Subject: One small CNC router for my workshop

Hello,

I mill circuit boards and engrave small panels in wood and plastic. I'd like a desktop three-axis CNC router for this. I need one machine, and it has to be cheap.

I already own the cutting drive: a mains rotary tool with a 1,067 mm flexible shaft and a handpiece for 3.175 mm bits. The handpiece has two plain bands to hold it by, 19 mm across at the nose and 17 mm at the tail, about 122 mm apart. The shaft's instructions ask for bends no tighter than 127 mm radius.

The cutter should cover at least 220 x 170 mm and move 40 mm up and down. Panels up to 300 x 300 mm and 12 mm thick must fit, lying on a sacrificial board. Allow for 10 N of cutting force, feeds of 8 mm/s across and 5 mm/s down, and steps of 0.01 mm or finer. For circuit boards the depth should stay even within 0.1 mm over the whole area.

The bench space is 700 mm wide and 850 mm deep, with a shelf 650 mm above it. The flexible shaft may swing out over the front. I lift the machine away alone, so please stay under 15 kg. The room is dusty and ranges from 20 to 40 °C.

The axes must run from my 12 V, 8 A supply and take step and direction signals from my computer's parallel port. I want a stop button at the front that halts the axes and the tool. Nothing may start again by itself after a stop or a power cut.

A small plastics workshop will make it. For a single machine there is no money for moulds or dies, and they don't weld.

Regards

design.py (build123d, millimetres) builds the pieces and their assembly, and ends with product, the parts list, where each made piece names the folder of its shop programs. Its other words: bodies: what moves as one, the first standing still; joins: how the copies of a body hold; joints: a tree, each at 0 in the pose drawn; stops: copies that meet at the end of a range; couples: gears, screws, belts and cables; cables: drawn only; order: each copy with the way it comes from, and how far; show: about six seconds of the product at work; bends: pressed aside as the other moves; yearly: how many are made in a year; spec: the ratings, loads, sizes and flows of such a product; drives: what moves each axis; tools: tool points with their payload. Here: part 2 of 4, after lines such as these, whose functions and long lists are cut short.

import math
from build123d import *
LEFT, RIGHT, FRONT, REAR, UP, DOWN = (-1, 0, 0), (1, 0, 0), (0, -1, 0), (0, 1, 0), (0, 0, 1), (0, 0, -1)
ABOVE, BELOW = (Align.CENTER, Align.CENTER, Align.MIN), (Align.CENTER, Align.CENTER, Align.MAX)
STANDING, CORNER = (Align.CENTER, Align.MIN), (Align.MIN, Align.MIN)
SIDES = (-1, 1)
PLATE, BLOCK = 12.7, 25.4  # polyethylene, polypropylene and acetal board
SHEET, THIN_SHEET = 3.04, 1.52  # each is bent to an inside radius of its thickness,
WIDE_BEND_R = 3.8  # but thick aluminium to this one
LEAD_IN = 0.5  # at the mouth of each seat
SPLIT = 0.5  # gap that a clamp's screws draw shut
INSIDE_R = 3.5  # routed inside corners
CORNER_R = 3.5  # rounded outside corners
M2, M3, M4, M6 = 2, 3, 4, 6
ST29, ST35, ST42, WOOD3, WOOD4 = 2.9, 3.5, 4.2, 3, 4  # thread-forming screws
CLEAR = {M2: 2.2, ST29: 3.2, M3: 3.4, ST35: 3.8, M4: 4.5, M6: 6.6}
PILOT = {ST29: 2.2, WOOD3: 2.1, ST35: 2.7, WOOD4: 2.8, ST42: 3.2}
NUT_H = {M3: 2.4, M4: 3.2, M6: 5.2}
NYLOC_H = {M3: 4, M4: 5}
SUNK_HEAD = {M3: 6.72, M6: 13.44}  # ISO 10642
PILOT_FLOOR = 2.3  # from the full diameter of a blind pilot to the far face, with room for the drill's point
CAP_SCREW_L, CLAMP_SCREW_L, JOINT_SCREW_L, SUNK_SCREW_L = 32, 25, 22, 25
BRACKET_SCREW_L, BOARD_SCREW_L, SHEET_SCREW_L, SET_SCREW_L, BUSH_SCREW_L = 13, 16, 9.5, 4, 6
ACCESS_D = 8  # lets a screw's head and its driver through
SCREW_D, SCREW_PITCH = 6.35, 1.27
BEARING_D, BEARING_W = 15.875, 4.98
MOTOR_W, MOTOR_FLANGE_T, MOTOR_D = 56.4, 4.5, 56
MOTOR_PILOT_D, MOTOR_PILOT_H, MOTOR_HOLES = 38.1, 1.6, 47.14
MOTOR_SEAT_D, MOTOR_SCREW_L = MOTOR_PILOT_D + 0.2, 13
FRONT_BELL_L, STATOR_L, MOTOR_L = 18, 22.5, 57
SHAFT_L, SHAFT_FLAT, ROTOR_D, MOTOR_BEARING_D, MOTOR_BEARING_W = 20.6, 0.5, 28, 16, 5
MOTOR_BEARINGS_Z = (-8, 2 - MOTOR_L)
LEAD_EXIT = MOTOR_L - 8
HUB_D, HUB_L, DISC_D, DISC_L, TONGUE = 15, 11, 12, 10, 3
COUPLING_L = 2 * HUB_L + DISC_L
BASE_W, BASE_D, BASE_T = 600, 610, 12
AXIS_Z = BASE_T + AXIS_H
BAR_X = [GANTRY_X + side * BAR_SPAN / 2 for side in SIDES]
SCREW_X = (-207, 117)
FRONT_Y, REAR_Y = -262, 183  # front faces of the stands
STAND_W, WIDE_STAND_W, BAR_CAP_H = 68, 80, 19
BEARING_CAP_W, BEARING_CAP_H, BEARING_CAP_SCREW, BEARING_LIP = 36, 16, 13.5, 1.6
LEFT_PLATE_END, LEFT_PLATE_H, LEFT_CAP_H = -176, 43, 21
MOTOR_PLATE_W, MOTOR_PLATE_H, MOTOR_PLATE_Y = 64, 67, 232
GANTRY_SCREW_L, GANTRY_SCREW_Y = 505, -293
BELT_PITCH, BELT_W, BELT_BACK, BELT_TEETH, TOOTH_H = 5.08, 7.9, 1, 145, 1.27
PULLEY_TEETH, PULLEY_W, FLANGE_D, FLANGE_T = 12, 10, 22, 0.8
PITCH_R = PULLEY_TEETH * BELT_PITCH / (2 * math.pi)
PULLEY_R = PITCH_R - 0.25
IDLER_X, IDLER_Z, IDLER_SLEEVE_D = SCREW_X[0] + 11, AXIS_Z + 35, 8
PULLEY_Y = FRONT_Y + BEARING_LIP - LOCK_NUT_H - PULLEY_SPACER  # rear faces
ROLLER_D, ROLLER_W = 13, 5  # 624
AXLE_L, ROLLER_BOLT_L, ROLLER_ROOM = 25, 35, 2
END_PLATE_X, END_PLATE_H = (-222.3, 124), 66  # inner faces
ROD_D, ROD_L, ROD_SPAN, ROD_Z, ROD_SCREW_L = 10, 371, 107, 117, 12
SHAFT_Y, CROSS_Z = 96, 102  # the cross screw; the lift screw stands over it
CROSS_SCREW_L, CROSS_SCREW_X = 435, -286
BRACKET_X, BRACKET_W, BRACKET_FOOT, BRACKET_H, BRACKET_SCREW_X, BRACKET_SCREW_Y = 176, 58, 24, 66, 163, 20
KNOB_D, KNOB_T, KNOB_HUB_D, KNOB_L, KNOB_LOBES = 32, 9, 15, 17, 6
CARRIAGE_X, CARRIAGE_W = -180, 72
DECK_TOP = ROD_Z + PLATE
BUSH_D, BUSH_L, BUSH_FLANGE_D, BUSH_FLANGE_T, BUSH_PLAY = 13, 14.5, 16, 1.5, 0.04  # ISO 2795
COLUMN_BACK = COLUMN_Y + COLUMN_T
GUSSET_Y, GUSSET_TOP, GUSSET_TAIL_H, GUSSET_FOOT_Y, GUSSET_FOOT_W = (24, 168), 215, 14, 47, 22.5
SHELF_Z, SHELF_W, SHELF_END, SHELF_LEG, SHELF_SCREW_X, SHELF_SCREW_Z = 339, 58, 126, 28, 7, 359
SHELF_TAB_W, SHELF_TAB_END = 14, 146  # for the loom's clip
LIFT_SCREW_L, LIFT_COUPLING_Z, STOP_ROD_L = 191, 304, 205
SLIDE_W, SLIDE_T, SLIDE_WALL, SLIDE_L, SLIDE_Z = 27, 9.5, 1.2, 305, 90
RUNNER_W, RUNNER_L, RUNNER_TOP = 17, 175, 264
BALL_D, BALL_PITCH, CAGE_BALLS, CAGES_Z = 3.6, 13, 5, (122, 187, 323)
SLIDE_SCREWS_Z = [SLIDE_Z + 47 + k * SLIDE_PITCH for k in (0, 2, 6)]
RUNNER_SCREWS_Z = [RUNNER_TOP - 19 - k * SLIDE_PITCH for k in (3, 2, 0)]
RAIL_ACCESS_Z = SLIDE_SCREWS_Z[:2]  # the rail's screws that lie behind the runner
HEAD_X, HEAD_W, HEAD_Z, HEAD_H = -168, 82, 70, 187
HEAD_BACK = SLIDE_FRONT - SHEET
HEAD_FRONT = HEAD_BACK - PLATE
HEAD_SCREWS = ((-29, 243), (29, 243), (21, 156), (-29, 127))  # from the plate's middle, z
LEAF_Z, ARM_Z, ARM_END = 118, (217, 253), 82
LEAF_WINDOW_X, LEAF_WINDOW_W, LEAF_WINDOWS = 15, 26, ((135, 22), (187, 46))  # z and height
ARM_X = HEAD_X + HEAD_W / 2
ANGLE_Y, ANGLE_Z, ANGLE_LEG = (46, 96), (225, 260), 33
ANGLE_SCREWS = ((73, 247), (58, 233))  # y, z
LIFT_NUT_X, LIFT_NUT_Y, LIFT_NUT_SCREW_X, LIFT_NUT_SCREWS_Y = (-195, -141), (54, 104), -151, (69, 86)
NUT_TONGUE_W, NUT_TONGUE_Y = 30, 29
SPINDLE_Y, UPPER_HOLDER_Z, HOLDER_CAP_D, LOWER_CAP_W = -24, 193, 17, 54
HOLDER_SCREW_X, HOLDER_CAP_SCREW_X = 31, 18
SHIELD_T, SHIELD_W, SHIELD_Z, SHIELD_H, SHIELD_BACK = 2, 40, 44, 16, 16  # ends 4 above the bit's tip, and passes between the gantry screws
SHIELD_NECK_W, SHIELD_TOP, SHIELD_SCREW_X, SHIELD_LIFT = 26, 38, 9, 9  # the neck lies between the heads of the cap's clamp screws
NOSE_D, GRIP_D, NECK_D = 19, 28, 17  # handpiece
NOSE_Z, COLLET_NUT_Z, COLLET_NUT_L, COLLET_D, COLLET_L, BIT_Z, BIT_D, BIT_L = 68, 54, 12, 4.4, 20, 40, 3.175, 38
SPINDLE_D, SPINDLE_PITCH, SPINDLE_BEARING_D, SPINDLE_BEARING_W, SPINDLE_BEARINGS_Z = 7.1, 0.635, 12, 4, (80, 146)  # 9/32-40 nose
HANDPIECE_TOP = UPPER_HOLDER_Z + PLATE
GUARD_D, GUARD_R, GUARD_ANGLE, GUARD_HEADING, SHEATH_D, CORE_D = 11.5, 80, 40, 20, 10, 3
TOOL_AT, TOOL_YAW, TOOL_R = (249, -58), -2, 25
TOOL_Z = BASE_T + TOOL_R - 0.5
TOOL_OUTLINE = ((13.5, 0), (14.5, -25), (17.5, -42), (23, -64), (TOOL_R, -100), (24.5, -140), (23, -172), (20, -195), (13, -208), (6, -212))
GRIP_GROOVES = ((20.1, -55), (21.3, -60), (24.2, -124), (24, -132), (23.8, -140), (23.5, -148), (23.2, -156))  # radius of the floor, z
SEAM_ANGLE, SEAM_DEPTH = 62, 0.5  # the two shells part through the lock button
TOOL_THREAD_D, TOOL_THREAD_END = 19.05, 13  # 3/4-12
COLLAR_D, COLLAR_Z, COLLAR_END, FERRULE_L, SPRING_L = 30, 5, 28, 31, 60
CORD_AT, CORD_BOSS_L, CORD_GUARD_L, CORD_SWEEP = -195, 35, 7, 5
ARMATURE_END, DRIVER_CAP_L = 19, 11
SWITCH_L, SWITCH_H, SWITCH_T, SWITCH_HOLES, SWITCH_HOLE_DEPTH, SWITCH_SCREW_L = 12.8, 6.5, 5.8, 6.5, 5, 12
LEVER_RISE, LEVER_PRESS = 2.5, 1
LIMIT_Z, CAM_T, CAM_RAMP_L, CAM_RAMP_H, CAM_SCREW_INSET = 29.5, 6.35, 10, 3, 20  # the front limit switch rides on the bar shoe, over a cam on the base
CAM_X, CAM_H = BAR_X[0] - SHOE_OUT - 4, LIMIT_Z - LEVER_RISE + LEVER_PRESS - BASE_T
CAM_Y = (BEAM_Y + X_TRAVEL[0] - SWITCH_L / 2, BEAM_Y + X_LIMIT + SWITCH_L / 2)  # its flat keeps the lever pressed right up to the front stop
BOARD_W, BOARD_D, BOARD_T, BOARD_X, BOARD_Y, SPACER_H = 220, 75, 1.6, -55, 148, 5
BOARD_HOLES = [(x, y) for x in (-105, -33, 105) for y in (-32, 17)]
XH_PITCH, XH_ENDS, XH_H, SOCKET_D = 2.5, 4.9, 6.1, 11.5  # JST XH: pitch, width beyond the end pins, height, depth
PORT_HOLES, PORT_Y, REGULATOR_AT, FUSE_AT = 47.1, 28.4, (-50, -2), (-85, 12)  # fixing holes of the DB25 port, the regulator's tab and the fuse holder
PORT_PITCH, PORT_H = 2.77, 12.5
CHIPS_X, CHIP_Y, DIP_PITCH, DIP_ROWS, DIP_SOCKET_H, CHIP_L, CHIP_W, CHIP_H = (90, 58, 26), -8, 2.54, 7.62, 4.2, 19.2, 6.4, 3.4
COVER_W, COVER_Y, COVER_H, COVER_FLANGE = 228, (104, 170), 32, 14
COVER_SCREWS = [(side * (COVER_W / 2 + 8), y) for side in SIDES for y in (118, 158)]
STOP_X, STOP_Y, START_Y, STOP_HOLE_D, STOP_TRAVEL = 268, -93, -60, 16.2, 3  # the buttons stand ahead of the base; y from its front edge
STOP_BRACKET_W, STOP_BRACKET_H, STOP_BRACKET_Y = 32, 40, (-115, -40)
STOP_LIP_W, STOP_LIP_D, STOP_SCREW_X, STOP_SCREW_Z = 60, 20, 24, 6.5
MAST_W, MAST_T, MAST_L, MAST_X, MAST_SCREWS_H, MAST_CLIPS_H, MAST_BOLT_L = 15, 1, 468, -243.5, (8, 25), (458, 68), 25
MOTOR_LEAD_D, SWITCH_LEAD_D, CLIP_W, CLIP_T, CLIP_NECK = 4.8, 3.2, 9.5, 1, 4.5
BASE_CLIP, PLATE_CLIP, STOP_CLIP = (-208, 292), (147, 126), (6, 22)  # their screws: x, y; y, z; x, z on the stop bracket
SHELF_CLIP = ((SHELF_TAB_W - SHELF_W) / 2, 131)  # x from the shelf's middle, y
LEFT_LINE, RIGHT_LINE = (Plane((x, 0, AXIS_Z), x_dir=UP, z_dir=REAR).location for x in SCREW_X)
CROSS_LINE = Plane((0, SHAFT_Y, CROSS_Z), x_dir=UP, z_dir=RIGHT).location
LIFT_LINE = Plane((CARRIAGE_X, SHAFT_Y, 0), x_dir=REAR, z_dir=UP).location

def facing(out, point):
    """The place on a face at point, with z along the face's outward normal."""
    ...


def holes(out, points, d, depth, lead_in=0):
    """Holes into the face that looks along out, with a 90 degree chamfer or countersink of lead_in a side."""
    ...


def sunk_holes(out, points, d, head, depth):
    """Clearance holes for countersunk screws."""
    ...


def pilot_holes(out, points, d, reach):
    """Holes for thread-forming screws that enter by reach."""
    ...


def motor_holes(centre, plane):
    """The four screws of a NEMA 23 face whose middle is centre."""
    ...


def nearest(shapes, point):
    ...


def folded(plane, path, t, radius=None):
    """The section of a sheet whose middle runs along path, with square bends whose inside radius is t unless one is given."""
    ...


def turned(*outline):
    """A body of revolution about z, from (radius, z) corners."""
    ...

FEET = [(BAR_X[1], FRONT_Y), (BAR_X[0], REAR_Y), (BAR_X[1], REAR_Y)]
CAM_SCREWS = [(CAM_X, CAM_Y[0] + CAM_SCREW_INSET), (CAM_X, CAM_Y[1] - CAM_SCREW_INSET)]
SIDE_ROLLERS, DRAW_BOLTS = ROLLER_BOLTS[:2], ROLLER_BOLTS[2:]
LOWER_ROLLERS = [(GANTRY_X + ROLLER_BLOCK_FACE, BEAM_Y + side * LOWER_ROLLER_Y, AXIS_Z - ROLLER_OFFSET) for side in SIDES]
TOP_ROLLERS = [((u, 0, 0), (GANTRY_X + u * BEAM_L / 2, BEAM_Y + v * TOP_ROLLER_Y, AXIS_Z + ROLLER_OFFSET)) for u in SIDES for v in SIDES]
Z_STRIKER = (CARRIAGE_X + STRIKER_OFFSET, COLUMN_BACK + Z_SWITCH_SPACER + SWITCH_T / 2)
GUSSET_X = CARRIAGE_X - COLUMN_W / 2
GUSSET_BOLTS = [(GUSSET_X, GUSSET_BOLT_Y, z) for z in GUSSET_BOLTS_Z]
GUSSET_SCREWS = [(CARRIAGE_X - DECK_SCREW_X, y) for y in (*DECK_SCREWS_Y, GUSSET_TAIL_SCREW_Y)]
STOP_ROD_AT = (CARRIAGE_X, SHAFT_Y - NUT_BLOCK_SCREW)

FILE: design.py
def make_gusset():
    """Ties the column's left flange to the deck and both sliders, so that neither can nod; origin on the deck, in the flange's plane, at y = 0"""
    (front, rear), top, bend = GUSSET_Y, GUSSET_TOP - DECK_TOP, SHEET + WIDE_BEND_R
    with BuildPart() as gusset:
        foot = [(GUSSET_FOOT_W, SHEET / 2), (-SHEET / 2, SHEET / 2), (-SHEET / 2, GUSSET_TAIL_H)]
        extrude(folded(Plane.XZ.offset(-GUSSET_FOOT_Y), foot, SHEET, WIDE_BEND_R), rear - GUSSET_FOOT_Y, dir=REAR)
        with BuildSketch(Plane.YZ):
            Polygon((front, bend + SHEET), (rear, bend + SHEET), (rear, GUSSET_TAIL_H), (GUSSET_FOOT_Y, top), (front, top), align=None)
        extrude(amount=-SHEET)
        holes(RIGHT, [(0, y, z - DECK_TOP) for _, y, z in GUSSET_BOLTS], CLEAR[M4], SHEET)
        holes(DOWN, [(x - GUSSET_X, y) for x, y in GUSSET_SCREWS], CLEAR[ST35], SHEET)
    return gusset.part


def make_motor_shelf():
    """Carries the Z motor behind the column; origin in the middle of the motor's face."""
    back, end = COLUMN_BACK - SHAFT_Y + SHEET / 2, SHELF_END - SHAFT_Y
    with BuildPart() as shelf:
        extrude(folded(Plane.YZ, [(back, SHELF_LEG), (back, -SHEET / 2), (end, -SHEET / 2)], SHEET, WIDE_BEND_R), SHELF_W / 2, both=True)
        with BuildSketch():
            with Locations((SHELF_CLIP[0], end)):
                Rectangle(SHELF_TAB_W, SHELF_TAB_END - SHELF_END, align=STANDING)
        extrude(amount=-SHEET)
        holes(UP, [(SHELF_CLIP[0], SHELF_CLIP[1] - SHAFT_Y)], CLEAR[M3], SHEET)
        holes(UP, [(0, 0)], MOTOR_SEAT_D, SHEET)  # NEMA 23 pilot
        holes(UP, motor_holes((0, 0), Plane.XY), CLEAR[M4], SHEET)
        holes(FRONT, [(side * SHELF_SCREW_X, COLUMN_BACK - SHAFT_Y, SHELF_SCREW_Z - SHELF_Z) for side in SIDES], CLEAR[M3], SHEET)
    return shelf.part


# ---------------------------------------------------------------- head


def make_head_bracket():
    """A leaf on the slide's runner, with an arm that reaches round the column; origin on its front face, under the head's middle."""
    half, arm_x = HEAD_W / 2, HEAD_W / 2 - SHEET / 2
    with BuildPart() as bracket:
        with BuildSketch(Plane.XZ):
            Rectangle(HEAD_W - 4 * SHEET, ARM_Z[1] - LEAF_Z, align=STANDING)
            for z, height in LEAF_WINDOWS:
                with Locations((LEAF_WINDOW_X, z - LEAF_Z)):
                    RectangleRounded(LEAF_WINDOW_W, height, CORNER_R, mode=Mode.SUBTRACT)
        extrude(amount=-SHEET)
        arm = folded(Plane.XY.offset(ARM_Z[0] - LEAF_Z), [(0, SHEET / 2), (arm_x, SHEET / 2), (arm_x, ARM_END - HEAD_BACK)], SHEET)
        extrude(arm, ARM_Z[1] - ARM_Z[0], dir=UP)
        holes(FRONT, [(x, 0, z - LEAF_Z) for x, z in HEAD_SCREWS], M3, SHEET)
        holes(FRONT, [(CARRIAGE_X - HEAD_X, 0, z - LEAF_Z) for z in RUNNER_SCREWS_Z], M4, SHEET)
        holes(FRONT, [(CARRIAGE_X - HEAD_X, 0, z - LEAF_Z) for z in RAIL_ACCESS_Z], ACCESS_D, SHEET)
        holes(RIGHT, [(half, y - HEAD_BACK, z - LEAF_Z) for y, z in ANGLE_SCREWS], CLEAR[M3], SHEET)
    return bracket.part


def make_nut_angle():
    """Joins the arm to the lift nut; origin on its inner face, at the front of its top."""
    with BuildPart() as angle:
        section = folded(Plane.XZ, [(SHEET / 2, ANGLE_Z[0] - ANGLE_Z[1]), (SHEET / 2, -SHEET / 2), (SHEET - ANGLE_LEG, -SHEET / 2)], SHEET, WIDE_BEND_R)
        extrude(section, ANGLE_Y[1] - ANGLE_Y[0], dir=REAR)
        holes(RIGHT, [(SHEET, y - ANGLE_Y[0], z - ANGLE_Z[1]) for y, z in ANGLE_SCREWS], CLEAR[M3], SHEET)
        holes(UP, [(LIFT_NUT_SCREW_X - ARM_X, y - ANGLE_Y[0]) for y in LIFT_NUT_SCREWS_Y], CLEAR[M3], SHEET)
    return angle.part


def make_lift_nut():
    """Tapped 1/4-20; its tongue carries the home switch's striker into the column. Origin on its underside, on the screw's axis."""
    left, right = (x - CARRIAGE_X for x in LIFT_NUT_X)
    front, rear, tip = (y - SHAFT_Y for y in (*LIFT_NUT_Y, NUT_TONGUE_Y))
    with BuildPart() as nut:
        with BuildSketch() as outline:
            Polygon((left, tip), (left + NUT_TONGUE_W, tip), (left + NUT_TONGUE_W, front), (right, front), (right, rear), (left, rear), align=None)
            fillet(nearest(outline.vertices(), (left + NUT_TONGUE_W, front)), INSIDE_R)
        extrude(amount=PLATE)
        holes(UP, [(0, 0, PLATE)], SCREW_D, PLATE, LEAD_IN)
        holes(UP, [(LIFT_NUT_SCREW_X - CARRIAGE_X, y - SHAFT_Y, PLATE) for y in LIFT_NUT_SCREWS_Y], CLEAR[M3], PLATE)
        holes(UP, [(Z_STRIKER[0] - CARRIAGE_X, Z_STRIKER[1] - SHAFT_Y, PLATE)], M3, PLATE)
        holes(UP, [(0, STOP_ROD_AT[1] - SHAFT_Y, PLATE)], M4 + 1, PLATE)
    return nut.part


HOLDER_SCREWS = [(side * HOLDER_SCREW_X, z + PLATE / 2) for z in (HEAD_Z, UPPER_HOLDER_Z) for side in SIDES]


def make_head_plate():
    """Origin in the middle of its rear bottom edge."""
    with BuildPart() as plate:
        with BuildSketch(Plane.XZ) as outline:
            Rectangle(HEAD_W, HEAD_H, align=STANDING)
            fillet(outline.vertices().group_by(Axis.Y)[-1], CORNER_R)
        extrude(amount=PLATE)
        holes(REAR, [(x, 0, z - HEAD_Z) for x, z in HEAD_SCREWS], CLEAR[M3], PLATE)
        sunk_holes(REAR, [(x, 0, z - HEAD_Z) for x, z in HOLDER_SCREWS], WOOD3, 2 * WOOD3, PLATE)
        holes(REAR, [(CARRIAGE_X - HEAD_X, 0, z - HEAD_Z) for z in RUNNER_SCREWS_Z], 6, 3.5)  # over the tips of the runner's screws
    return plate.part


def holder(bore):
    """Rear half of a handpiece clamp; origin on its underside, on the spindle's axis."""
    depth = HEAD_FRONT - SPINDLE_Y
    with BuildPart() as half:
        with BuildSketch():
            with Locations((0, SPLIT / 2)):
                Rectangle(HEAD_W, depth - SPLIT / 2, align=STANDING)
            Circle(bore / 2, mode=Mode.SUBTRACT)
        extrude(amount=PLATE)
        pilot_holes(FRONT, [(side * HOLDER_CAP_SCREW_X, SPLIT / 2, PLATE / 2) for side in SIDES], ST29, CLAMP_SCREW_L - HOLDER_CAP_D)
        pilot_holes(REAR, [(side * HOLDER_SCREW_X, depth, PLATE / 2) for side in SIDES], WOOD3, SUNK_SCREW_L - PLATE)
    return half.part


def holder_cap(bore, width):
    with BuildPart() as cap:
        with BuildSketch() as outline:
            with Locations((0, -HOLDER_CAP_D)):
                Rectangle(width, HOLDER_CAP_D - SPLIT / 2, align=STANDING)
            fillet(outline.vertices().group_by(Axis.Y)[0], CORNER_R)
            Circle(bore / 2, mode=Mode.SUBTRACT)
        extrude(amount=PLATE)
        holes(FRONT, [(side * HOLDER_CAP_SCREW_X, -HOLDER_CAP_D, PLATE / 2) for side in SIDES], CLEAR[ST29], HOLDER_CAP_D)
    return cap.part


def make_upper_holder():
    return holder(NECK_D)


def make_lower_holder():
    return holder(NOSE_D)


def make_upper_holder_cap():
    return holder_cap(NECK_D, HEAD_W)


SHIELD_SCREWS = [(side * SHIELD_SCREW_X, -HOLDER_CAP_D, PLATE / 2) for side in SIDES]


def make_lower_holder_cap():
    """Also holds the bit's shield"""
    with BuildPart() as cap:
        add(holder_cap(NOSE_D, LOWER_CAP_W))
        pilot_holes(FRONT, SHIELD_SCREWS, ST29, SHEET_SCREW_L - SHIELD_T)
    return cap.part


def make_bit_shield():
    """Clear sheet round the bit's front and sides; its slots let it slide up for deep cuts. Origin on the spindle's axis, at the lower edge"""
    wall, front = (SHIELD_W - SHIELD_T) / 2, -HOLDER_CAP_D - SHIELD_T / 2
    slot_z = HEAD_Z + PLATE / 2 - SHIELD_LIFT / 2 - SHIELD_Z
    with BuildPart() as shield:
        section = folded(Plane.XY, [(-wall, SHIELD_BACK), (-wall, front), (wall, front), (wall, SHIELD_BACK)], SHIELD_T)
        extrude(section, SHIELD_H, dir=UP)
        with BuildSketch(Plane.XZ.offset(HOLDER_CAP_D)) as neck:
            Rectangle(SHIELD_W - 4 * SHIELD_T, SHIELD_H, align=STANDING)
            Rectangle(SHIELD_NECK_W, SHIELD_TOP, align=STANDING)
            fillet([nearest(neck.vertices(), (side * SHIELD_NECK_W / 2, SHIELD_H)) for side in SIDES], SHIELD_T)
            with Locations(*[(side * SHIELD_SCREW_X, slot_z) for side in SIDES]):
                SlotCenterToCenter(SHIELD_LIFT, CLEAR[ST29], rotation=90, mode=Mode.SUBTRACT)
        extrude(amount=SHIELD_T)
    return shield.part


# ---------------------------------------------------------------- electrics


def make_driver_board():
    """Three unipolar stepper channels behind a self-holding relay"""
    with BuildPart() as board:
        with BuildSketch():
            Rectangle(BOARD_W, BOARD_D)
        extrude(amount=BOARD_T)
        holes(DOWN, BOARD_HOLES + [(side * PORT_HOLES / 2, PORT_Y) for side in SIDES], CLEAR[ST29], BOARD_T)
        holes(DOWN, [REGULATOR_AT], 3.5, BOARD_T)
        holes(DOWN, [FUSE_AT], 2.7, BOARD_T)
    return board.part


def hat(plane, width, height):
    """The section of a sheet bridge with a foot on each side."""
    t = THIN_SHEET
    half = [(width / 2 + COVER_FLANGE, t / 2), ((width - t) / 2, t / 2), ((width - t) / 2, height - t / 2)]
    return folded(plane, half + [(-u, v) for u, v in half[::-1]], t)


def make_board_cover():
    """Keeps chips off the board; air enters by the side slots and leaves at the open rear"""
    t, depth = THIN_SHEET, COVER_Y[1] - COVER_Y[0]
    with BuildPart() as cover:
        extrude(hat(Plane.XZ.offset(-2 * t), COVER_W, COVER_H), depth - 2 * t, dir=REAR)
        apron = folded(Plane.YZ, [(t / 2, 1), (t / 2, COVER_H - t / 2), (depth, COVER_H - t / 2)], t)
        extrude(apron, COVER_W / 2 - 3 * t, both=True)
        with BuildSketch(Plane.YZ):
            with Locations((depth / 2 + t, COVER_H / 2)):
                with GridLocations(8, 0, 6, 1):
                    SlotOverall(16, 3, rotation=90)
        extrude(amount=COVER_W, both=True, mode=Mode.SUBTRACT)
        holes(DOWN, [(x, y - COVER_Y[0]) for x, y in COVER_SCREWS], CLEAR[ST29], t)
    return cover.part


def make_stop_bracket():
    """Holds the stop and start buttons on the bench, ahead of everything that moves; origin under the base's front edge"""
    t, (front, rear) = THIN_SHEET, STOP_BRACKET_Y
    top, lip = STOP_BRACKET_H - t / 2, [(-t / 2, BASE_T), (-t / 2, t / 2)]
    with BuildPart() as bracket:
        extrude(folded(Plane.YZ, [*lip, (rear - t / 2, t / 2), (rear - t / 2, top), (front, top), (front, 0)], t), STOP_BRACKET_W / 2, both=True)
        extrude(folded(Plane.YZ, [*lip, (-STOP_LIP_D, t / 2)], t), STOP_LIP_W / 2, both=True)
        holes(UP, [(0, y, STOP_BRACKET_H) for y in (STOP_Y, START_Y)], STOP_HOLE_D, t)
        holes(REAR, [(side * STOP_SCREW_X, 0, STOP_SCREW_Z) for side in SIDES], CLEAR[ST29], t)
        holes(REAR, [(STOP_CLIP[0], rear, STOP_CLIP[1])], PILOT[ST29], t)
    return bracket.part


def make_limit_cam():
    """Presses the front limit switch before the head reaches the front stands; origin under its front end"""
    flat = CAM_Y[1] - CAM_Y[0]
    with BuildPart() as cam:
        with BuildSketch(Plane.YZ):
            Polygon((0, 0), (flat + CAM_RAMP_L, 0), (flat + CAM_RAMP_L, CAM_H - CAM_RAMP_H), (flat, CAM_H), (0, CAM_H), align=None)
        extrude(amount=CAM_T / 2, both=True)
        holes(DOWN, [(0, y - CAM_Y[0]) for _, y in CAM_SCREWS], PILOT[WOOD3], CAM_H - PILOT_FLOOR)
    return cam.part


def make_mast():
    """Square tube from which the two moving looms hang, clear of the screws and the stops; origin in the middle of its foot"""
    with BuildPart() as mast:
        with BuildSketch():
            Rectangle(MAST_W, MAST_W)
            Rectangle(MAST_W - 2 * MAST_T, MAST_W - 2 * MAST_T, mode=Mode.SUBTRACT)
        extrude(amount=MAST_L)
        holes(FRONT, [(0, -MAST_W / 2, z) for z in MAST_SCREWS_H], CLEAR[ST35], MAST_T)
        holes(REAR, [(0, MAST_W / 2, z) for z in MAST_SCREWS_H], ACCESS_D, MAST_T)
        holes(RIGHT, [(MAST_W / 2, 0, z) for z in MAST_CLIPS_H], CLEAR[M3], MAST_W)
    return mast.part


# ---------------------------------------------------------------- bought: fasteners and bearings


def make_pan_screw(d, length, forming=False):
    """ISO 7045, or a thread-forming screw with the same head and a point."""
    head_r, head_h = (0.95 * d, 0.83 * d) if forming else {M2: (2, 1.6), M3: (2.8, 2.4), M4: (4, 3.1)}[d]
    tip_r, tip_l = (0.1 * d, 0.8 * d) if forming else (0.38 * d, 0.12 * d)
    with BuildPart() as screw:
        add(turned((0, -length), (tip_r, -length), (d / 2, tip_l - length), (d / 2, 0), (head_r, 0), (head_r, 0.45 * head_h),
                   (0.85 * head_r, 0.8 * head_h), (0.6 * head_r, head_h), (0, head_h)))
        with BuildSketch(Plane.XY.offset(head_h)):
            Rectangle(d, d / 4)
            Rectangle(d / 4, d)
        extrude(amount=-0.6 * head_h, mode=Mode.SUBTRACT)
    return screw.part


def make_sunk_screw(d, length, wood=False):
    """ISO 10642, or a wood screw."""
    head_r, tip_r, tip_l = (d, 0.04 * d, 1.2 * d) if wood else (SUNK_HEAD[d] / 2, 0.4 * d, 0.1 * d)
    with BuildPart() as screw:
        add(turned((0, -length), (tip_r, -length), (d / 2, tip_l - length), (d / 2, d / 2 - head_r), (head_r, 0), (0, 0)))
        with BuildSketch():
            if wood:
                Rectangle(d, d / 4)
                Rectangle(d / 4, d)
            else:
                RegularPolygon(d / 3, 6, major_radius=False)
        extrude(amount=-0.4 * d, mode=Mode.SUBTRACT)
    return screw.part


def make_roller_bolt():
    """ISO 4762: a hex key holds it from below while its nut is tightened."""
    with BuildPart() as bolt:
        add(turned((0, -ROLLER_BOLT_L), (1.55, -ROLLER_BOLT_L), (M4 / 2, 0.45 - ROLLER_BOLT_L), (M4 / 2, 0), (3.5, 0), (3.5, 3.6), (3.1, M4), (0, M4)))
        with BuildSketch(Plane.XY.offset(M4)):
            RegularPolygon(1.5, 6, major_radius=False)
        extrude(amount=-2.2, mode=Mode.SUBTRACT)
    return bolt.part


def make_button_screw(length):
    """ISO 7380 M4: the heads of two pass each other inside the drawer slide."""
    with BuildPart() as screw:
        add(turned((0, -length), (1.55, -length), (M4 / 2, 0.5 - length), (M4 / 2, 0), (3.8, 0), (3.8, 0.3), (3.45, 0.9), (1.55, 2.2), (0, 2.2)))
        with BuildSketch(Plane.XY.offset(2.2)):
            RegularPolygon(1.25, 6, major_radius=False)
        extrude(amount=-1.3, mode=Mode.SUBTRACT)
    return screw.part


def make_stop_rod():
    """M4 threaded rod; it hangs from z = 0."""
    with BuildPart() as rod:
        Cylinder(M4 / 2, STOP_ROD_L, align=BELOW)
        chamfer(rod.edges().filter_by(GeomType.CIRCLE).sort_by(Axis.Z)[0], 0.45)
    return rod.part


def make_set_screw(length):
    with BuildPart() as screw:
        add(turned((0, -length), (1.15, -length), (M3 / 2, 0.35 - length), (M3 / 2, 0), (0, 0)))
        with BuildSketch():
            RegularPolygon(0.75, 6, major_radius=False)
        extrude(amount=-2, mode=Mode.SUBTRACT)
    return screw.part


def make_nut(d, across_flats, height):
    corner, edge = across_flats / math.sqrt(3), 0.06 * across_flats
    with BuildPart() as nut:
        with BuildSketch():
            RegularPolygon(across_flats / 2, 6, major_radius=False)
        extrude(amount=height)
        flat = across_flats / 2 - 0.05
        add(turned((d / 2, 0), (flat, 0), (corner + 0.1, edge), (corner + 0.1, height - edge), (flat, height), (d / 2, height)), mode=Mode.INTERSECT)
    return nut.part


def make_nyloc(d, across_flats):
    """ISO 10511."""
    r = 0.47 * across_flats
    with BuildPart() as nut:
        add(make_nut(d, across_flats, NUT_H[d]))
        add(turned((d / 2, NUT_H[d]), (r, NUT_H[d]), (r, NYLOC_H[d] - 0.5), (r - 0.5, NYLOC_H[d]), (d / 2, NYLOC_H[d])))
    return nut.part


def make_ring(bore, outside, height):
    """A washer, a spacer or a bearing inside a bought unit."""
    return turned((bore / 2, 0), (outside / 2, 0), (outside / 2, height), (bore / 2, height))


def make_inner_ring(bore, outside, width):
    """A ball bearing's inner ring with its raceway."""
    r, middle = outside / 2, width / 2
    return turned((bore / 2, 0), (r, 0), (r, middle - 1), (r - 0.5, middle - 0.5), (r - 0.5, middle + 0.5), (r, middle + 1), (r, width), (bore / 2, width))


def make_outer_ring(inner, outside, width):
    """A ball bearing's outer ring with its row of balls and its sunk shields."""
    r, rim, sunk, middle = inner / 2 + 0.03, outside / 2 - 1.1, 0.6, width / 2
    return turned((r, sunk), (rim, sunk), (rim, 0), (outside / 2, 0), (outside / 2, width), (rim, width), (rim, width - sunk), (r, width - sunk),
                  (r, middle + 1), (r - 0.5, middle + 0.5), (r - 0.5, middle - 0.5), (r, middle - 1))


def make_bush():
    bore = (ROD_D + BUSH_PLAY) / 2
    return turned((bore, -BUSH_L), (BUSH_D / 2 - LEAD_IN, -BUSH_L), (BUSH_D / 2, LEAD_IN - BUSH_L), (BUSH_D / 2, 0), (BUSH_FLANGE_D / 2, 0),
                  (BUSH_FLANGE_D / 2, BUSH_FLANGE_T), (bore + LEAD_IN, BUSH_FLANGE_T), (bore, BUSH_FLANGE_T - LEAD_IN))


# ---------------------------------------------------------------- bought: drives


def make_motor_front():
    """Flange, pilot and front bell; the shaft points along z from the mounting face."""
    with BuildPart() as bell:
        with BuildSketch():
            RectangleRounded(MOTOR_W, MOTOR_W, 4)
        extrude(amount=-MOTOR_FLANGE_T)
        Cylinder(MOTOR_D / 2, FRONT_BELL_L, align=BELOW)
        Cylinder(MOTOR_PILOT_D / 2, MOTOR_PILOT_H, align=ABOVE)
        holes(DOWN, [(0, 0, -FRONT_BELL_L)], MOTOR_D - 6, FRONT_BELL_L - 8)
        holes(DOWN, [(0, 0, MOTOR_BEARINGS_Z[0])], MOTOR_BEARING_D, MOTOR_BEARING_W)
        Hole(SCREW_D / 2 + 0.3)
        holes(UP, motor_holes((0, 0), Plane.XY), 5, MOTOR_FLANGE_T)
    return bell.part


def make_motor_stator():
    """Laminated ring with eight wound poles."""
    bore_r, middle = ROTOR_D / 2 + 0.15, -FRONT_BELL_L - STATOR_L / 2
    with BuildPart() as stator:
        with BuildSketch(Plane.XY.offset(middle)):
            Circle(MOTOR_D / 2)
            Circle(MOTOR_D / 2 - 4, mode=Mode.SUBTRACT)
            with PolarLocations(bore_r + 5, 8):
                Rectangle(12, 8)
            Circle(bore_r, mode=Mode.SUBTRACT)
        extrude(amount=STATOR_L / 2, both=True)
        with Locations((0, 0, middle)):  # windings
            with PolarLocations(bore_r + 5, 8):
                Box(6, 11.5, STATOR_L + 10)
    return stator.part


def make_motor_rear():
    length = MOTOR_L - FRONT_BELL_L - STATOR_L
    with BuildPart() as bell:
        with Locations((0, 0, -MOTOR_L)):
            Cylinder(MOTOR_D / 2, length, align=ABOVE)
        fillet(bell.edges().filter_by(GeomType.CIRCLE).sort_by(Axis.Z)[0], 1.5)
        holes(UP, [(0, 0, length - MOTOR_L)], MOTOR_D - 6, length - 7)
        holes(UP, [(0, 0, MOTOR_BEARINGS_Z[1] + MOTOR_BEARING_W)], MOTOR_BEARING_D, MOTOR_BEARING_W)
        with Locations(facing(RIGHT, (MOTOR_D / 2 - 1, 0, -LEAD_EXIT))):  # lead grommet
            Cylinder(4, 3, align=ABOVE)
    return bell.part


def make_motor_rotor():
    """Shaft with its flat, two toothed cups and the magnet between them"""
    r, top, low = SCREW_D / 2, -FRONT_BELL_L, -FRONT_BELL_L - STATOR_L
    with BuildPart() as rotor:
        add(turned((0, 2.5 - MOTOR_L), (r, 2.5 - MOTOR_L), (r, 7.1 - MOTOR_L), (r + 1.5, 7.1 - MOTOR_L), (r + 1.5, low), (ROTOR_D / 2, low), (ROTOR_D / 2, low + 10),
                   (ROTOR_D / 2 - 1.5, low + 10), (ROTOR_D / 2 - 1.5, top - 10), (ROTOR_D / 2, top - 10), (ROTOR_D / 2, top), (r + 1.5, top), (r + 1.5, -8.1),
                   (r, -8.1), (r, SHAFT_L - LEAD_IN), (r - LEAD_IN, SHAFT_L), (0, SHAFT_L)))
        with Locations((r - SHAFT_FLAT, 0, SHAFT_L)):
            Box(SCREW_D, SCREW_D, SHAFT_L - 4, align=(Align.MIN, Align.CENTER, Align.MAX), mode=Mode.SUBTRACT)
    return rotor.part


def make_coupling_hub():
    """Its tongue lies at 45 degrees to the set screw, so that two hubs face to face cross."""
    with BuildPart() as hub:
        Cylinder(HUB_D / 2, HUB_L, align=ABOVE)
        with BuildSketch(Plane.XY.offset(HUB_L)):
            Rectangle(HUB_D, TONGUE, rotation=45)
            Circle(DISC_D / 2, mode=Mode.INTERSECT)
        extrude(amount=TONGUE)
        holes(DOWN, [(0, 0)], SCREW_D, HUB_L + TONGUE, LEAD_IN)
        holes(RIGHT, [(HUB_D / 2, 0, HUB_L / 2)], M3, HUB_D / 2)
    return hub.part


def make_coupling_disc():
    with BuildPart() as disc:
        Cylinder(DISC_D / 2, DISC_L, align=ABOVE)
        Hole(SCREW_D / 2 + 0.4)
        with Locations(Rot(0, 0, 45), Pos(0, 0, DISC_L - TONGUE) * Rot(0, 0, -45)):
            Box(HUB_D, TONGUE, TONGUE, align=ABOVE, mode=Mode.SUBTRACT)
    return disc.part


def toothed_wheel(bore):
    """An XL pulley between two flanges, with a tooth gap toward x."""
    with BuildPart() as wheel:
        with BuildSketch():
            Circle(PULLEY_R)
            with PolarLocations(PULLEY_R, PULLEY_TEETH):
                Polygon((0.2, -1.6), (0.2, 1.6), (-TOOTH_H - 0.15, 0.8), (-TOOTH_H - 0.15, -0.8), align=None, mode=Mode.SUBTRACT)
        extrude(amount=PULLEY_W)
        with Locations((0, 0, 0), (0, 0, PULLEY_W - FLANGE_T)):
            Cylinder(FLANGE_D / 2, FLANGE_T, align=ABOVE)
        Hole(bore / 2)
    return wheel.part


def make_pulley():
    with BuildPart() as pulley:
        add(toothed_wheel(SCREW_D))
        holes(RIGHT, [(PULLEY_R, 0, PULLEY_W / 2)], M3, PULLEY_R)
    return pulley.part


def make_idler():
    return toothed_wheel(IDLER_SLEEVE_D + 0.06)


def make_idler_hub():
    """The idler's inner ring, with the shoulders that keep the wheel on it."""
    r, back = IDLER_SLEEVE_D / 2, PULLEY_W + FRONT_Y - PULLEY_Y
    return turned((M4 / 2 + 0.1, -0.6), (r + 1, -0.6), (r + 1, -0.1), (r, -0.1), (r, PULLEY_W + 0.1), (r + 1, PULLEY_W + 0.1), (r + 1, back), (M4 / 2 + 0.1, back))


WHEELS = [(SCREW_X[0], AXIS_Z), (SCREW_X[1], AXIS_Z), (IDLER_X, IDLER_Z)]  # x, z


def belt_teeth():
    """The place of each tooth on the pitch line, and the angle in which it points."""
    centres, runs = [Vector(wheel) for wheel in WHEELS], []
    for a, b, c in zip(centres, centres[1:] + centres[:1], centres[2:] + centres[:2]):
        runs.append((a, b, math.atan2((b - a).Y, (b - a).X), math.radians((b - a).get_angle(c - b))))
    step = sum((b - a).length + wrap * PITCH_R for a, b, _, wrap in runs) / BELT_TEETH
    teeth, s = [], 0
    for a, b, heading, wrap in runs:
        span = (b - a).length
        while s < span + wrap * PITCH_R and len(teeth) < BELT_TEETH:
            inward = heading + math.pi / 2 + max(s - span, 0) / PITCH_R
            centre = a + (b - a) * min(s / span, 1)
            teeth.append((centre - Vector(math.cos(inward), math.sin(inward)) * PITCH_R, math.degrees(inward)))
            s += step
        s -= span + wrap * PITCH_R
    return teeth


def make_belt():
    root, tip = PITCH_R - PULLEY_R - 0.1, PITCH_R - PULLEY_R + TOOTH_H
    with BuildSketch() as centres:
        Polygon(*WHEELS, align=None)
    with BuildPart() as belt:
        with BuildSketch(Plane.XZ):
            add(offset(centres.sketch, PULLEY_R + BELT_BACK, mode=Mode.PRIVATE))
            add(offset(centres.sketch, PULLEY_R, mode=Mode.PRIVATE), mode=Mode.SUBTRACT)
            with Locations(*[Pos(point) * Rot(0, 0, angle) for point, angle in belt_teeth()]):
                Polygon((root, -1.3), (tip, -0.65), (tip, 0.65), (root, 1.3), align=None)
        extrude(amount=BELT_W / 2, both=True)
    return belt.part


def wheel_place(wheel):
    """A pulley's front face, turned so that its gaps meet the belt's teeth."""
    out = min((point - Vector(wheel) for point, _ in belt_teeth()), key=lambda v: (round(v.length, 3), -v.Y))
    return Plane((wheel[0], PULLEY_Y - PULLEY_W, wheel[1]), x_dir=(out.X, 0, out.Y), z_dir=REAR).location


def make_knob():
    with BuildPart() as knob:
        with BuildSketch() as star:
            Circle(KNOB_D / 2)
            with PolarLocations(KNOB_D / 2 + 3, KNOB_LOBES, start_angle=30):
                Circle(6, mode=Mode.SUBTRACT)
            fillet(star.vertices(), 2)
        extrude(amount=KNOB_T)
        chamfer(knob.edges().filter_by(Plane.XY), 1)
        Cylinder(KNOB_HUB_D / 2, KNOB_L, align=ABOVE)
        Hole(SCREW_D / 2)
        holes(RIGHT, [(KNOB_HUB_D / 2, 0, (KNOB_T + KNOB_L) / 2)], M3, KNOB_HUB_D / 2)
    return knob.part


BALL_X, BALL_Y = RUNNER_W / 2 + BALL_D / 2 + 0.05, -SLIDE_T / 2  # from the middle of the slide's back


def make_slide_rail():
    """Outer member of the drawer slide, with its plain fixing and access holes."""
    half, lip = SLIDE_W / 2, SLIDE_T - 1.2
    with BuildPart() as rail:
        with BuildSketch() as section:
            Rectangle(SLIDE_W, lip, align=(Align.CENTER, Align.MAX))
            fillet(section.vertices(), 2)
            with Locations((0, -SLIDE_WALL)):
                Rectangle(2 * BALL_X, lip, align=(Align.CENTER, Align.MAX), mode=Mode.SUBTRACT)
            with Locations(*[(side * BALL_X, BALL_Y) for side in SIDES]):
                Circle(BALL_D / 2 + 0.03, mode=Mode.SUBTRACT)
        extrude(amount=SLIDE_L)
        holes(REAR, [(0, 0, z - SLIDE_Z) for z in SLIDE_SCREWS_Z], CLEAR[M4], SLIDE_WALL)
        holes(REAR, [(0, 0, z - SLIDE_Z) for z in RUNNER_SCREWS_Z], ACCESS_D, SLIDE_WALL)
    return rail.part

def make_slide_runner():
    """Inner member, with its end tab; origin behind its top."""
    with BuildPart() as runner:
        with BuildSketch():
            with Locations((0, -SLIDE_T)):
                Rectangle(RUNNER_W + 1.2, SLIDE_T - 2, align=STANDING)
            with Locations((0, SLIDE_WALL - SLIDE_T)):
                Rectangle(RUNNER_W - 2 * SLIDE_WALL, SLIDE_T, align=STANDING, mode=Mode.SUBTRACT)
            with Locations(*[(side * BALL_X, BALL_Y) for side in SIDES]):
                Circle(BALL_D / 2 + 0.03, mode=Mode.SUBTRACT)
        extrude(amount=-RUNNER_L)
        with Locations((0, -SLIDE_T, 0)):
            Box(RUNNER_W - 2 * SLIDE_WALL, 6, SLIDE_WALL, align=(Align.CENTER, Align.MIN, Align.MAX))
        holes(FRONT, [(0, -SLIDE_T, z - RUNNER_TOP) for z in RUNNER_SCREWS_Z], CLEAR[M4], SLIDE_WALL)
        holes(FRONT, [(0, -SLIDE_T, z - RUNNER_TOP) for z in RAIL_ACCESS_Z], ACCESS_D, SLIDE_WALL)
    return runner.part


def make_ball_row():
    """Balls on their retainer strip."""
    with BuildPart() as row:
        with Locations(*[(0, 0, k * BALL_PITCH) for k in range(CAGE_BALLS)]):
            Sphere(BALL_D / 2)
        Box(0.6, 2.4, (CAGE_BALLS - 1) * BALL_PITCH, align=ABOVE)
    return row.part


# ---------------------------------------------------------------- bought: spindle


CORD_BOSS = Pos(0, 0, CORD_AT) * Rot(0, 90 - CORD_SWEEP, 0)


def make_tool_housing():
    """The rotary tool: z runs through the nose, x toward the cord, y up."""
    with BuildPart() as housing:
        with BuildSketch(Plane.XZ):
            with BuildLine():
                Spline(*TOOL_OUTLINE)
                Polyline(TOOL_OUTLINE[-1], (0, TOOL_OUTLINE[-1][1]), (0, TOOL_THREAD_END), (TOOL_THREAD_D / 2, TOOL_THREAD_END),
                         (TOOL_THREAD_D / 2, COLLAR_Z), (COLLAR_D / 2, COLLAR_Z), TOOL_OUTLINE[0])
            make_face()
        revolve(axis=Axis.Z)
        floor = [(r - SEAM_DEPTH, z + SEAM_DEPTH) for r, z in TOOL_OUTLINE]
        for side in SIDES:
            with BuildSketch(Plane(Rot(0, 0, SEAM_ANGLE + side * 90) * Plane.XZ.location)):
                with BuildLine():
                    Spline(*floor)
                    Polyline(floor[-1], (floor[-1][0], floor[-1][1] - 2), (2 * TOOL_R, floor[-1][1] - 2), (2 * TOOL_R, floor[0][1]), floor[0])
                make_face()
            revolve(axis=Axis.Z, revolution_arc=1.5, mode=Mode.SUBTRACT)
        with Locations(CORD_BOSS):
            Cone(16, 8.5, CORD_BOSS_L, align=ABOVE)
        with Locations((0, BASE_T - TOOL_Z, 0)):  # the flat that it lies on
            Box(4 * TOOL_R, 10, 500, align=(Align.CENTER, Align.MAX, Align.CENTER), mode=Mode.SUBTRACT)
        with Locations(Rot(0, 0, -35) * Pos(0, 22.8, -90)):  # sunk name panel
            Box(17, 5, 54, align=(Align.CENTER, Align.MIN, Align.CENTER), mode=Mode.SUBTRACT)
        with Locations(*[Rot(0, 0, turn) * Pos(0, 21, -170 + 6 * k) for turn in (110, -110) for k in range(4)]):  # cooling slots
            Box(14, 12, 2, mode=Mode.SUBTRACT)
        with BuildSketch(Plane(Rot(0, 0, 20) * Plane.XZ.location)):
            with Locations(*GRIP_GROOVES):
                Rectangle(4, 1.5, align=CORNER)
        revolve(axis=Axis.Z, revolution_arc=60, mode=Mode.SUBTRACT)
        add(turned((0, -205), (4.03, -205), (4.03, -195), (17, -185), (19.5, -150), (14.4, -150), (14.4, -105), (19.5, -105), (19.5, -70), (12, -40),
                   (4.03, -22), (4.03, TOOL_THREAD_END), (0, TOOL_THREAD_END)), mode=Mode.SUBTRACT)  # field and bushings
        add([make_lock_button(), make_speed_switch()], mode=Mode.SUBTRACT)
    return housing.part


def make_lock_button():
    with BuildPart() as button:
        with BuildSketch(Plane(Rot(0, 0, SEAM_ANGLE) * Pos(0, 13, -28) * Rot(-82, 0, 0))):
            SlotOverall(30, 8, rotation=90)
        extrude(amount=4)
    return button.part


def make_speed_switch():
    """The slider on the cord's boss that switches the tool on and sets its speed."""
    with BuildPart() as thumb:
        with BuildSketch(Plane(CORD_BOSS * Rot(0, 0, -45) * Pos(0, 9, 19) * Rot(-90, 0, 0))):
            SlotOverall(11, 5, rotation=90)
        extrude(amount=4.5)
    return thumb.part


def make_armature():
    """Shaft, commutator, core and fan, with a 9/32-40 nose"""
    return turned((0, -203), (4, -203), (4, -194.8), (4.2, -194.8), (4.2, -178), (7, -178), (7, -162), (12, -158), (14, -150), (14, -105), (12, -97), (5, -92), (5, -82),
                  (18, -82), (18, -74), (4.2, -72), (4.2, -22.2), (4, -22.2), (4, TOOL_THREAD_END), (SPINDLE_D / 2, TOOL_THREAD_END), (SPINDLE_D / 2, ARMATURE_END), (0, ARMATURE_END))


def make_driver_cap():
    """Takes the place of the tool's collet nut; its square socket drives the core"""
    with BuildPart() as cap:
        with BuildSketch():
            RegularPolygon(4.75, 6, major_radius=False)
        extrude(amount=DRIVER_CAP_L)
        holes(DOWN, [(0, 0)], SPINDLE_D, DRIVER_CAP_L / 2)
        Box(CORE_D, CORE_D, DRIVER_CAP_L, align=ABOVE, mode=Mode.SUBTRACT)
    return cap.part


def make_cord_guard():
    return turned((0, 0), (6.5, 0), (5, CORD_GUARD_L), (0, CORD_GUARD_L))


def make_mains_plug():
    """NEMA 1-15"""
    with BuildPart() as plug:
        with BuildSketch(Plane.XZ):
            RectangleRounded(10, 20, 2, align=STANDING)
        extrude(amount=20)
        with Locations(*[(0, -20, 10 + side * 6.35) for side in SIDES]):
            Box(6.35, 16, 1.5, align=(Align.CENTER, Align.MAX, Align.CENTER))
    return plug.part


def make_collar():
    """Screws the flexible shaft to the tool's nose."""
    r = COLLAR_D / 2
    with BuildPart() as collar:
        add(turned((TOOL_THREAD_D / 2, COLLAR_Z), (r, COLLAR_Z), (r, COLLAR_END - 6), (r - 4, COLLAR_END), (7.5, COLLAR_END), (7.5, COLLAR_END - 3), (TOOL_THREAD_D / 2, COLLAR_END - 3)))
        with Locations((0, 0, COLLAR_Z + 3)):
            with PolarLocations(r, 18):
                Box(1.2, 1.6, COLLAR_END, align=ABOVE, mode=Mode.SUBTRACT)
    return collar.part


def make_tool_guard():
    """Ferrule and coiled bend guard at the tool's end of the sheath."""
    r, start = GUARD_D / 2, COLLAR_END + FERRULE_L
    coils = [corner for k in range(SPRING_L // 2) for corner in ((r - 0.4, start + 2 * k), (r + 0.2, start + 2 * k + 1))]
    return turned((CORE_D / 2 + 0.3, COLLAR_END - 3), (7.5, COLLAR_END - 3), (7.5, start - 9), (6.5, start - 6), (6.5, start), *coils, (r - 0.4, start + SPRING_L),
                  (CORE_D / 2 + 0.3, start + SPRING_L))


def make_tag():
    """The maker's warning tag, wrapped round the sheath."""
    with BuildPart() as tag:
        with BuildSketch():
            Circle(SHEATH_D / 2 + 1)
            Rectangle(SHEATH_D + 3, 0.5, align=(Align.MAX, Align.CENTER))
            Circle(SHEATH_D / 2 + 0.5, mode=Mode.SUBTRACT)
        extrude(amount=28)
    return tag.part


def make_handpiece():
    """Origin on the axis, at the floor's height; both clamps grip a plain cylinder."""
    low, high = HEAD_Z + PLATE + 1, UPPER_HOLDER_Z - 1
    way, seat, bottom, top = SPINDLE_D / 2 + 0.3, SPINDLE_BEARING_D / 2, SPINDLE_BEARINGS_Z[0], SPINDLE_BEARINGS_Z[1] + SPINDLE_BEARING_W
    with BuildPart() as body:
        with BuildSketch(Plane.XZ):
            with BuildLine():
                Spline((NOSE_D / 2, low), (12, low + 22), (GRIP_D / 2, low + 52), (12, high - 24), (NECK_D / 2, high))
                Polyline((NECK_D / 2, high), (NECK_D / 2, HANDPIECE_TOP), (way, HANDPIECE_TOP), (way, top), (seat, top), (seat, bottom), (way, bottom),
                         (way, NOSE_Z), (NOSE_D / 2 - 2, NOSE_Z), (NOSE_D / 2, NOSE_Z + 2), (NOSE_D / 2, low))
            make_face()
        revolve(axis=Axis.Z)
        add(make_handpiece_panel(), mode=Mode.SUBTRACT)
    return body.part


def make_handpiece_panel():
    """The insert on the handpiece's front that carries the spindle lock button."""
    with BuildPart() as panel:
        with BuildSketch(Plane.XZ.offset(7)):
            with Locations((0, 155)):
                SlotOverall(68, 14, rotation=90)
        extrude(amount=10)
        add(turned((0, 105), (12.9, 105), (14.6, 128), (14.6, 145), (12.6, 168), (9.4, 192), (0, 192)), mode=Mode.INTERSECT)
        with Locations(facing(FRONT, (0, -12, 134))):
            Cylinder(2.5, 4, align=ABOVE)
    return panel.part


def make_spindle():
    """Hollow for the collet, with a shoulder at each of the handpiece's bearings"""
    r, nose, socket, top = SPINDLE_D / 2, COLLET_NUT_Z + 5, BIT_Z + BIT_L + 2, UPPER_HOLDER_Z
    low, high = SPINDLE_BEARINGS_Z[0] + SPINDLE_BEARING_W + 0.05, SPINDLE_BEARINGS_Z[1] - 0.05
    return turned((COLLET_D / 2, nose), (r, nose), (r, low), (r + 1, low), (r + 1, high), (r, high), (r, top), (0, top), (0, socket), (COLLET_D / 2, socket))


def make_collet():
    """Four jaws that the nut's cone closes on the bit"""
    grip, bore = BIT_D / 2 - 0.02, BIT_D / 2 + 0.1
    with BuildPart() as collet:
        add(turned((grip, 0), (2, 0), (3, 3), (3, 5), (COLLET_D / 2, 5), (COLLET_D / 2, COLLET_L), (bore, COLLET_L), (bore, 7), (grip, 6)))
        with PolarLocations(0, 2, angular_range=180):
            Box(8, 0.4, COLLET_L / 2 + 2, align=ABOVE, mode=Mode.SUBTRACT)
    return collet.part


def make_collet_nut():
    r = SPINDLE_D / 2
    return turned((2, 0), (3, 0), (4.8, 4), (4.8, COLLET_NUT_L), (r, COLLET_NUT_L), (r, 4), (3, 3))


def make_bit():
    """Carbide engraving bit, its point ground to half its thickness"""
    with BuildPart() as bit:
        add(turned((0, 0), (0.15, 0), (BIT_D / 2, 5.5), (BIT_D / 2, BIT_L), (0, BIT_L)))
        Box(BIT_D, BIT_D, 8, align=(Align.CENTER, Align.MIN, Align.MIN), mode=Mode.SUBTRACT)
    return bit.part


def make_handpiece_guard():
    """The bend guard at the handpiece's end of the sheath, curving toward -y."""
    with BuildPart() as guard:
        with BuildSketch():
            Circle(GUARD_D / 2)
            Circle(CORE_D / 2 + 0.3, mode=Mode.SUBTRACT)
        revolve(axis=Axis((0, -GUARD_R, 0), RIGHT), revolution_arc=GUARD_ANGLE)
    return guard.part


# ---------------------------------------------------------------- bought: switches and plugs


def make_switch():
    """Subminiature microswitch; its lever side looks along y, and z = 0 lies on what carries it"""
    with BuildPart() as case:
        Box(SWITCH_L, SWITCH_H, SWITCH_T, align=(Align.CENTER, Align.MAX, Align.MIN))
        with Locations(*[(x, -SWITCH_H, SWITCH_T / 2) for x in (-5, 0, 5)]):
            Box(1, 3.5, 0.5, align=(Align.CENTER, Align.MAX, Align.CENTER))
        holes(DOWN, [(side * SWITCH_HOLES / 2, -SWITCH_HOLE_DEPTH) for side in SIDES], CLEAR[M2], SWITCH_T)
        add(make_switch_lever(), mode=Mode.SUBTRACT)
    return case.part


def make_switch_lever():
    """A leaf whose hooked root is moulded into the case"""
    root, t = 1 - SWITCH_L / 2, 0.3
    with BuildPart() as lever:
        with BuildSketch(Plane.XY.offset(SWITCH_T / 2)):
            Polygon((root, -3), (root + 5, -3), (root + 5, t - 3), (root + t, t - 3), (root + t, 0.5), (SWITCH_L / 2, LEVER_RISE - t), (SWITCH_L / 2, LEVER_RISE),
                    (root, 0.75), align=None)
        extrude(amount=2, both=True)
    return lever.part


def make_button_switch():
    """Body of the stop or the start button, with an M16 x 1 neck; z = 0 is the panel's face"""
    return turned((0, -28), (7, -28), (7, -12), (8, -12), (8, 0), (10, 0), (10, 6), (4.05, 6),
                  (4.05, 0), (6, 0), (6, -2 - STOP_TRAVEL), (0, -2 - STOP_TRAVEL))


def make_stop_knob():
    return turned((0, -2), (5.9, -2), (5.9, 0), (4, 0), (4, 10), (15, 10), (15, 15), (12, 18), (0, 19))


def make_start_knob():
    return turned((0, -2), (5.9, -2), (5.9, 0), (4, 0), (4, 9), (3, 10), (0, 10))


def make_socket(ways):
    """A shrouded, keyed JST XH socket whose mouth looks along y; origin under the mouth"""
    with BuildPart() as socket:
        Box((ways - 1) * XH_PITCH + XH_ENDS, SOCKET_D, XH_H, align=(Align.CENTER, Align.MAX, Align.MIN))
        add(make_plug(ways, grip=0), mode=Mode.SUBTRACT)
    return socket.part


def make_plug(ways, grip=0.04):
    """The crimp housing for that socket, with its key rib"""
    with BuildPart() as plug:
        with Locations((0, -1, XH_H / 2)):
            Box((ways - 1) * XH_PITCH + XH_ENDS - 1.8 + grip, 10, XH_H - 1.8)
        with Locations((0, -1, XH_H)):
            Box(1.5, 10, 1, align=BELOW)
    return plug.part


def clip_eye(d):
    """The middle of a P-clip's loop, as x, z from the foot of its screw."""
    return d / 2 + CLIP_T + CLIP_NECK, d / 2 + CLIP_T


def make_clip(d):
    """A P-clip round leads that run along y"""
    with BuildPart() as clip:
        with BuildSketch(Plane.XZ):
            with Locations((-CLIP_NECK, 0)):
                Rectangle(CLIP_NECK + clip_eye(d)[0], 2 * CLIP_T, align=CORNER)
            with Locations(clip_eye(d)):
                Circle(d / 2 + CLIP_T)
                Circle(d / 2, mode=Mode.SUBTRACT)
        extrude(amount=CLIP_W / 2, both=True)
        holes(DOWN, [(0, 0)], CLEAR[M3], 2 * CLIP_T)
    return clip.part


def make_port():
    """Right-angle DB25 plug for the computer's parallel cable; origin under its flange"""
    with BuildPart() as port:
        Box(PORT_HOLES + 6, PORT_H, PORT_H, align=(Align.CENTER, Align.MAX, Align.MIN))
        with BuildSketch(Plane((0, 0, PORT_H / 2), x_dir=LEFT, z_dir=REAR)) as shell:
            Trapezoid(40.4, 9.2, 80, rotation=180)
            fillet(shell.vertices(), 2.5)
            offset(amount=-0.4, mode=Mode.SUBTRACT)
            for pins, v in ((13, 1.42), (12, -1.42)):
                with Locations((0, v)):
                    with GridLocations(PORT_PITCH, 0, pins, 1):
                        Circle(0.5)
        extrude(amount=6)
        holes(REAR, [(side * PORT_HOLES / 2, 0, PORT_H / 2) for side in SIDES], 2.8, 5)
    return port.part


def make_driver_chip(grip=0.04):
    """DIP-16; origin under its body"""
    with BuildPart() as chip:
        Box(CHIP_L, CHIP_W, CHIP_H, align=ABOVE)
        with GridLocations(DIP_PITCH, DIP_ROWS, 8, 2):
            Box(0.5 + grip, 0.3, 3, align=BELOW)
        with GridLocations(DIP_PITCH, 0, 8, 1):
            Box(1.3, DIP_ROWS + 0.3, CHIP_H / 2, align=ABOVE)
    return chip.part


def make_chip_socket():
    """Lets a burnt-out chip be changed; origin in the middle of its top"""
    with BuildPart() as socket:
        Box(8 * DIP_PITCH, DIP_ROWS + DIP_PITCH, DIP_SOCKET_H, align=BELOW)
        add(make_driver_chip(grip=0), mode=Mode.SUBTRACT)
    return socket.part


def make_chip_cooler():
    """Finned aluminium, stuck on a driver chip"""
    with BuildPart() as cooler:
        Box(CHIP_L, CHIP_W, 1.5, align=ABOVE)
        with GridLocations(DIP_PITCH, 0, 8, 1):
            Box(1, CHIP_W, 8, align=ABOVE)
    return cooler.part


# ---------------------------------------------------------------- places


def along(line, *stations):
    return [line * Pos(0, 0, s) for s in stations]


def screws_at(out, points, lift=0):
    return [facing(out, Vector(point) + Vector(out) * lift) for point in points]


def level(points, z):
    return [(x, y, z) for x, y in points]


def radial(place, z, seat_r=SCREW_D / 2):
    """A set screw in a hub at place, with its tip at seat_r."""
    return place * facing(RIGHT, (seat_r + SET_SCREW_L, 0, z))


def clip_on(out, point, eye):
    """A P-clip whose screw stands at point on the face that looks along out, with its loop toward eye."""
    return Plane(point, x_dir=eye, z_dir=out).location


FLIP = Rot(180, 0, 0)
MOTOR_FACES = (MOTOR_PLATE_Y + PLATE, BRACKET_X, SHELF_Z)
DRIVE_LINES = (RIGHT_LINE, CROSS_LINE, LIFT_LINE)
ROTORS = [line * Pos(0, 0, s) * FLIP for line, s in zip(DRIVE_LINES, MOTOR_FACES)]
MOTORS = [place * Rot(0, 0, turn) for place, turn in zip(ROTORS, (0, 90, 0))]
COUPLINGS = [line * Pos(0, 0, s) for line, s in zip(DRIVE_LINES, (GANTRY_SCREW_Y + GANTRY_SCREW_L - HUB_L, CROSS_SCREW_X + CROSS_SCREW_L - HUB_L, LIFT_COUPLING_Z))]
MOTOR_HUBS = [place * Pos(0, 0, COUPLING_L) * FLIP for place in COUPLINGS]
THRUST = [(LEFT_LINE, FRONT_Y), (RIGHT_LINE, FRONT_Y + BEARING_LIP), (CROSS_LINE, END_PLATE_X[1] - BEARING_W), (LIFT_LINE, DECK_TOP)]
FLOATING = [(LEFT_LINE, REAR_Y), (RIGHT_LINE, REAR_Y), (CROSS_LINE, END_PLATE_X[0] - BEARING_W)]
BEARINGS = [line * Pos(0, 0, s) for line, s in THRUST + FLOATING]
ROLLERS = [*[facing(out, point) * Pos(0, 0, NUT_H[M4]) for out, point in TOP_ROLLERS], *[Pos(x, y, AXIS_Z + ROLLER_W / 2) * FLIP for x, y in SIDE_ROLLERS],
           *screws_at(RIGHT, LOWER_ROLLERS, NYLOC_H[M4])]
PULLEYS = [wheel_place(wheel) for wheel in WHEELS]
KNOB = CROSS_LINE * Pos(0, 0, CROSS_SCREW_X)
CAPS = [(BAR_X[0], FRONT_Y, LEFT_CAP_H), *[(x, y, BAR_CAP_H) for x, y in FEET]]
TOOL = Pos(*TOOL_AT, TOOL_Z) * Rot(0, 0, TOOL_YAW) * Rot(90, 0, 0)
CORD_GUARD = TOOL * CORD_BOSS * Pos(0, 0, CORD_BOSS_L)
TOOL_GUARD_END = TOOL * Pos(0, 0, COLLAR_END + FERRULE_L + SPRING_L)
SPINDLE = Pos(HEAD_X, SPINDLE_Y, 0)
HEAD_GUARD = SPINDLE * Pos(0, 0, HANDPIECE_TOP) * Rot(0, 0, GUARD_HEADING)
HEAD_GUARD_END = HEAD_GUARD * Pos(0, -GUARD_R, 0) * Rot(GUARD_ANGLE, 0, 0) * Pos(0, GUARD_R, 0)
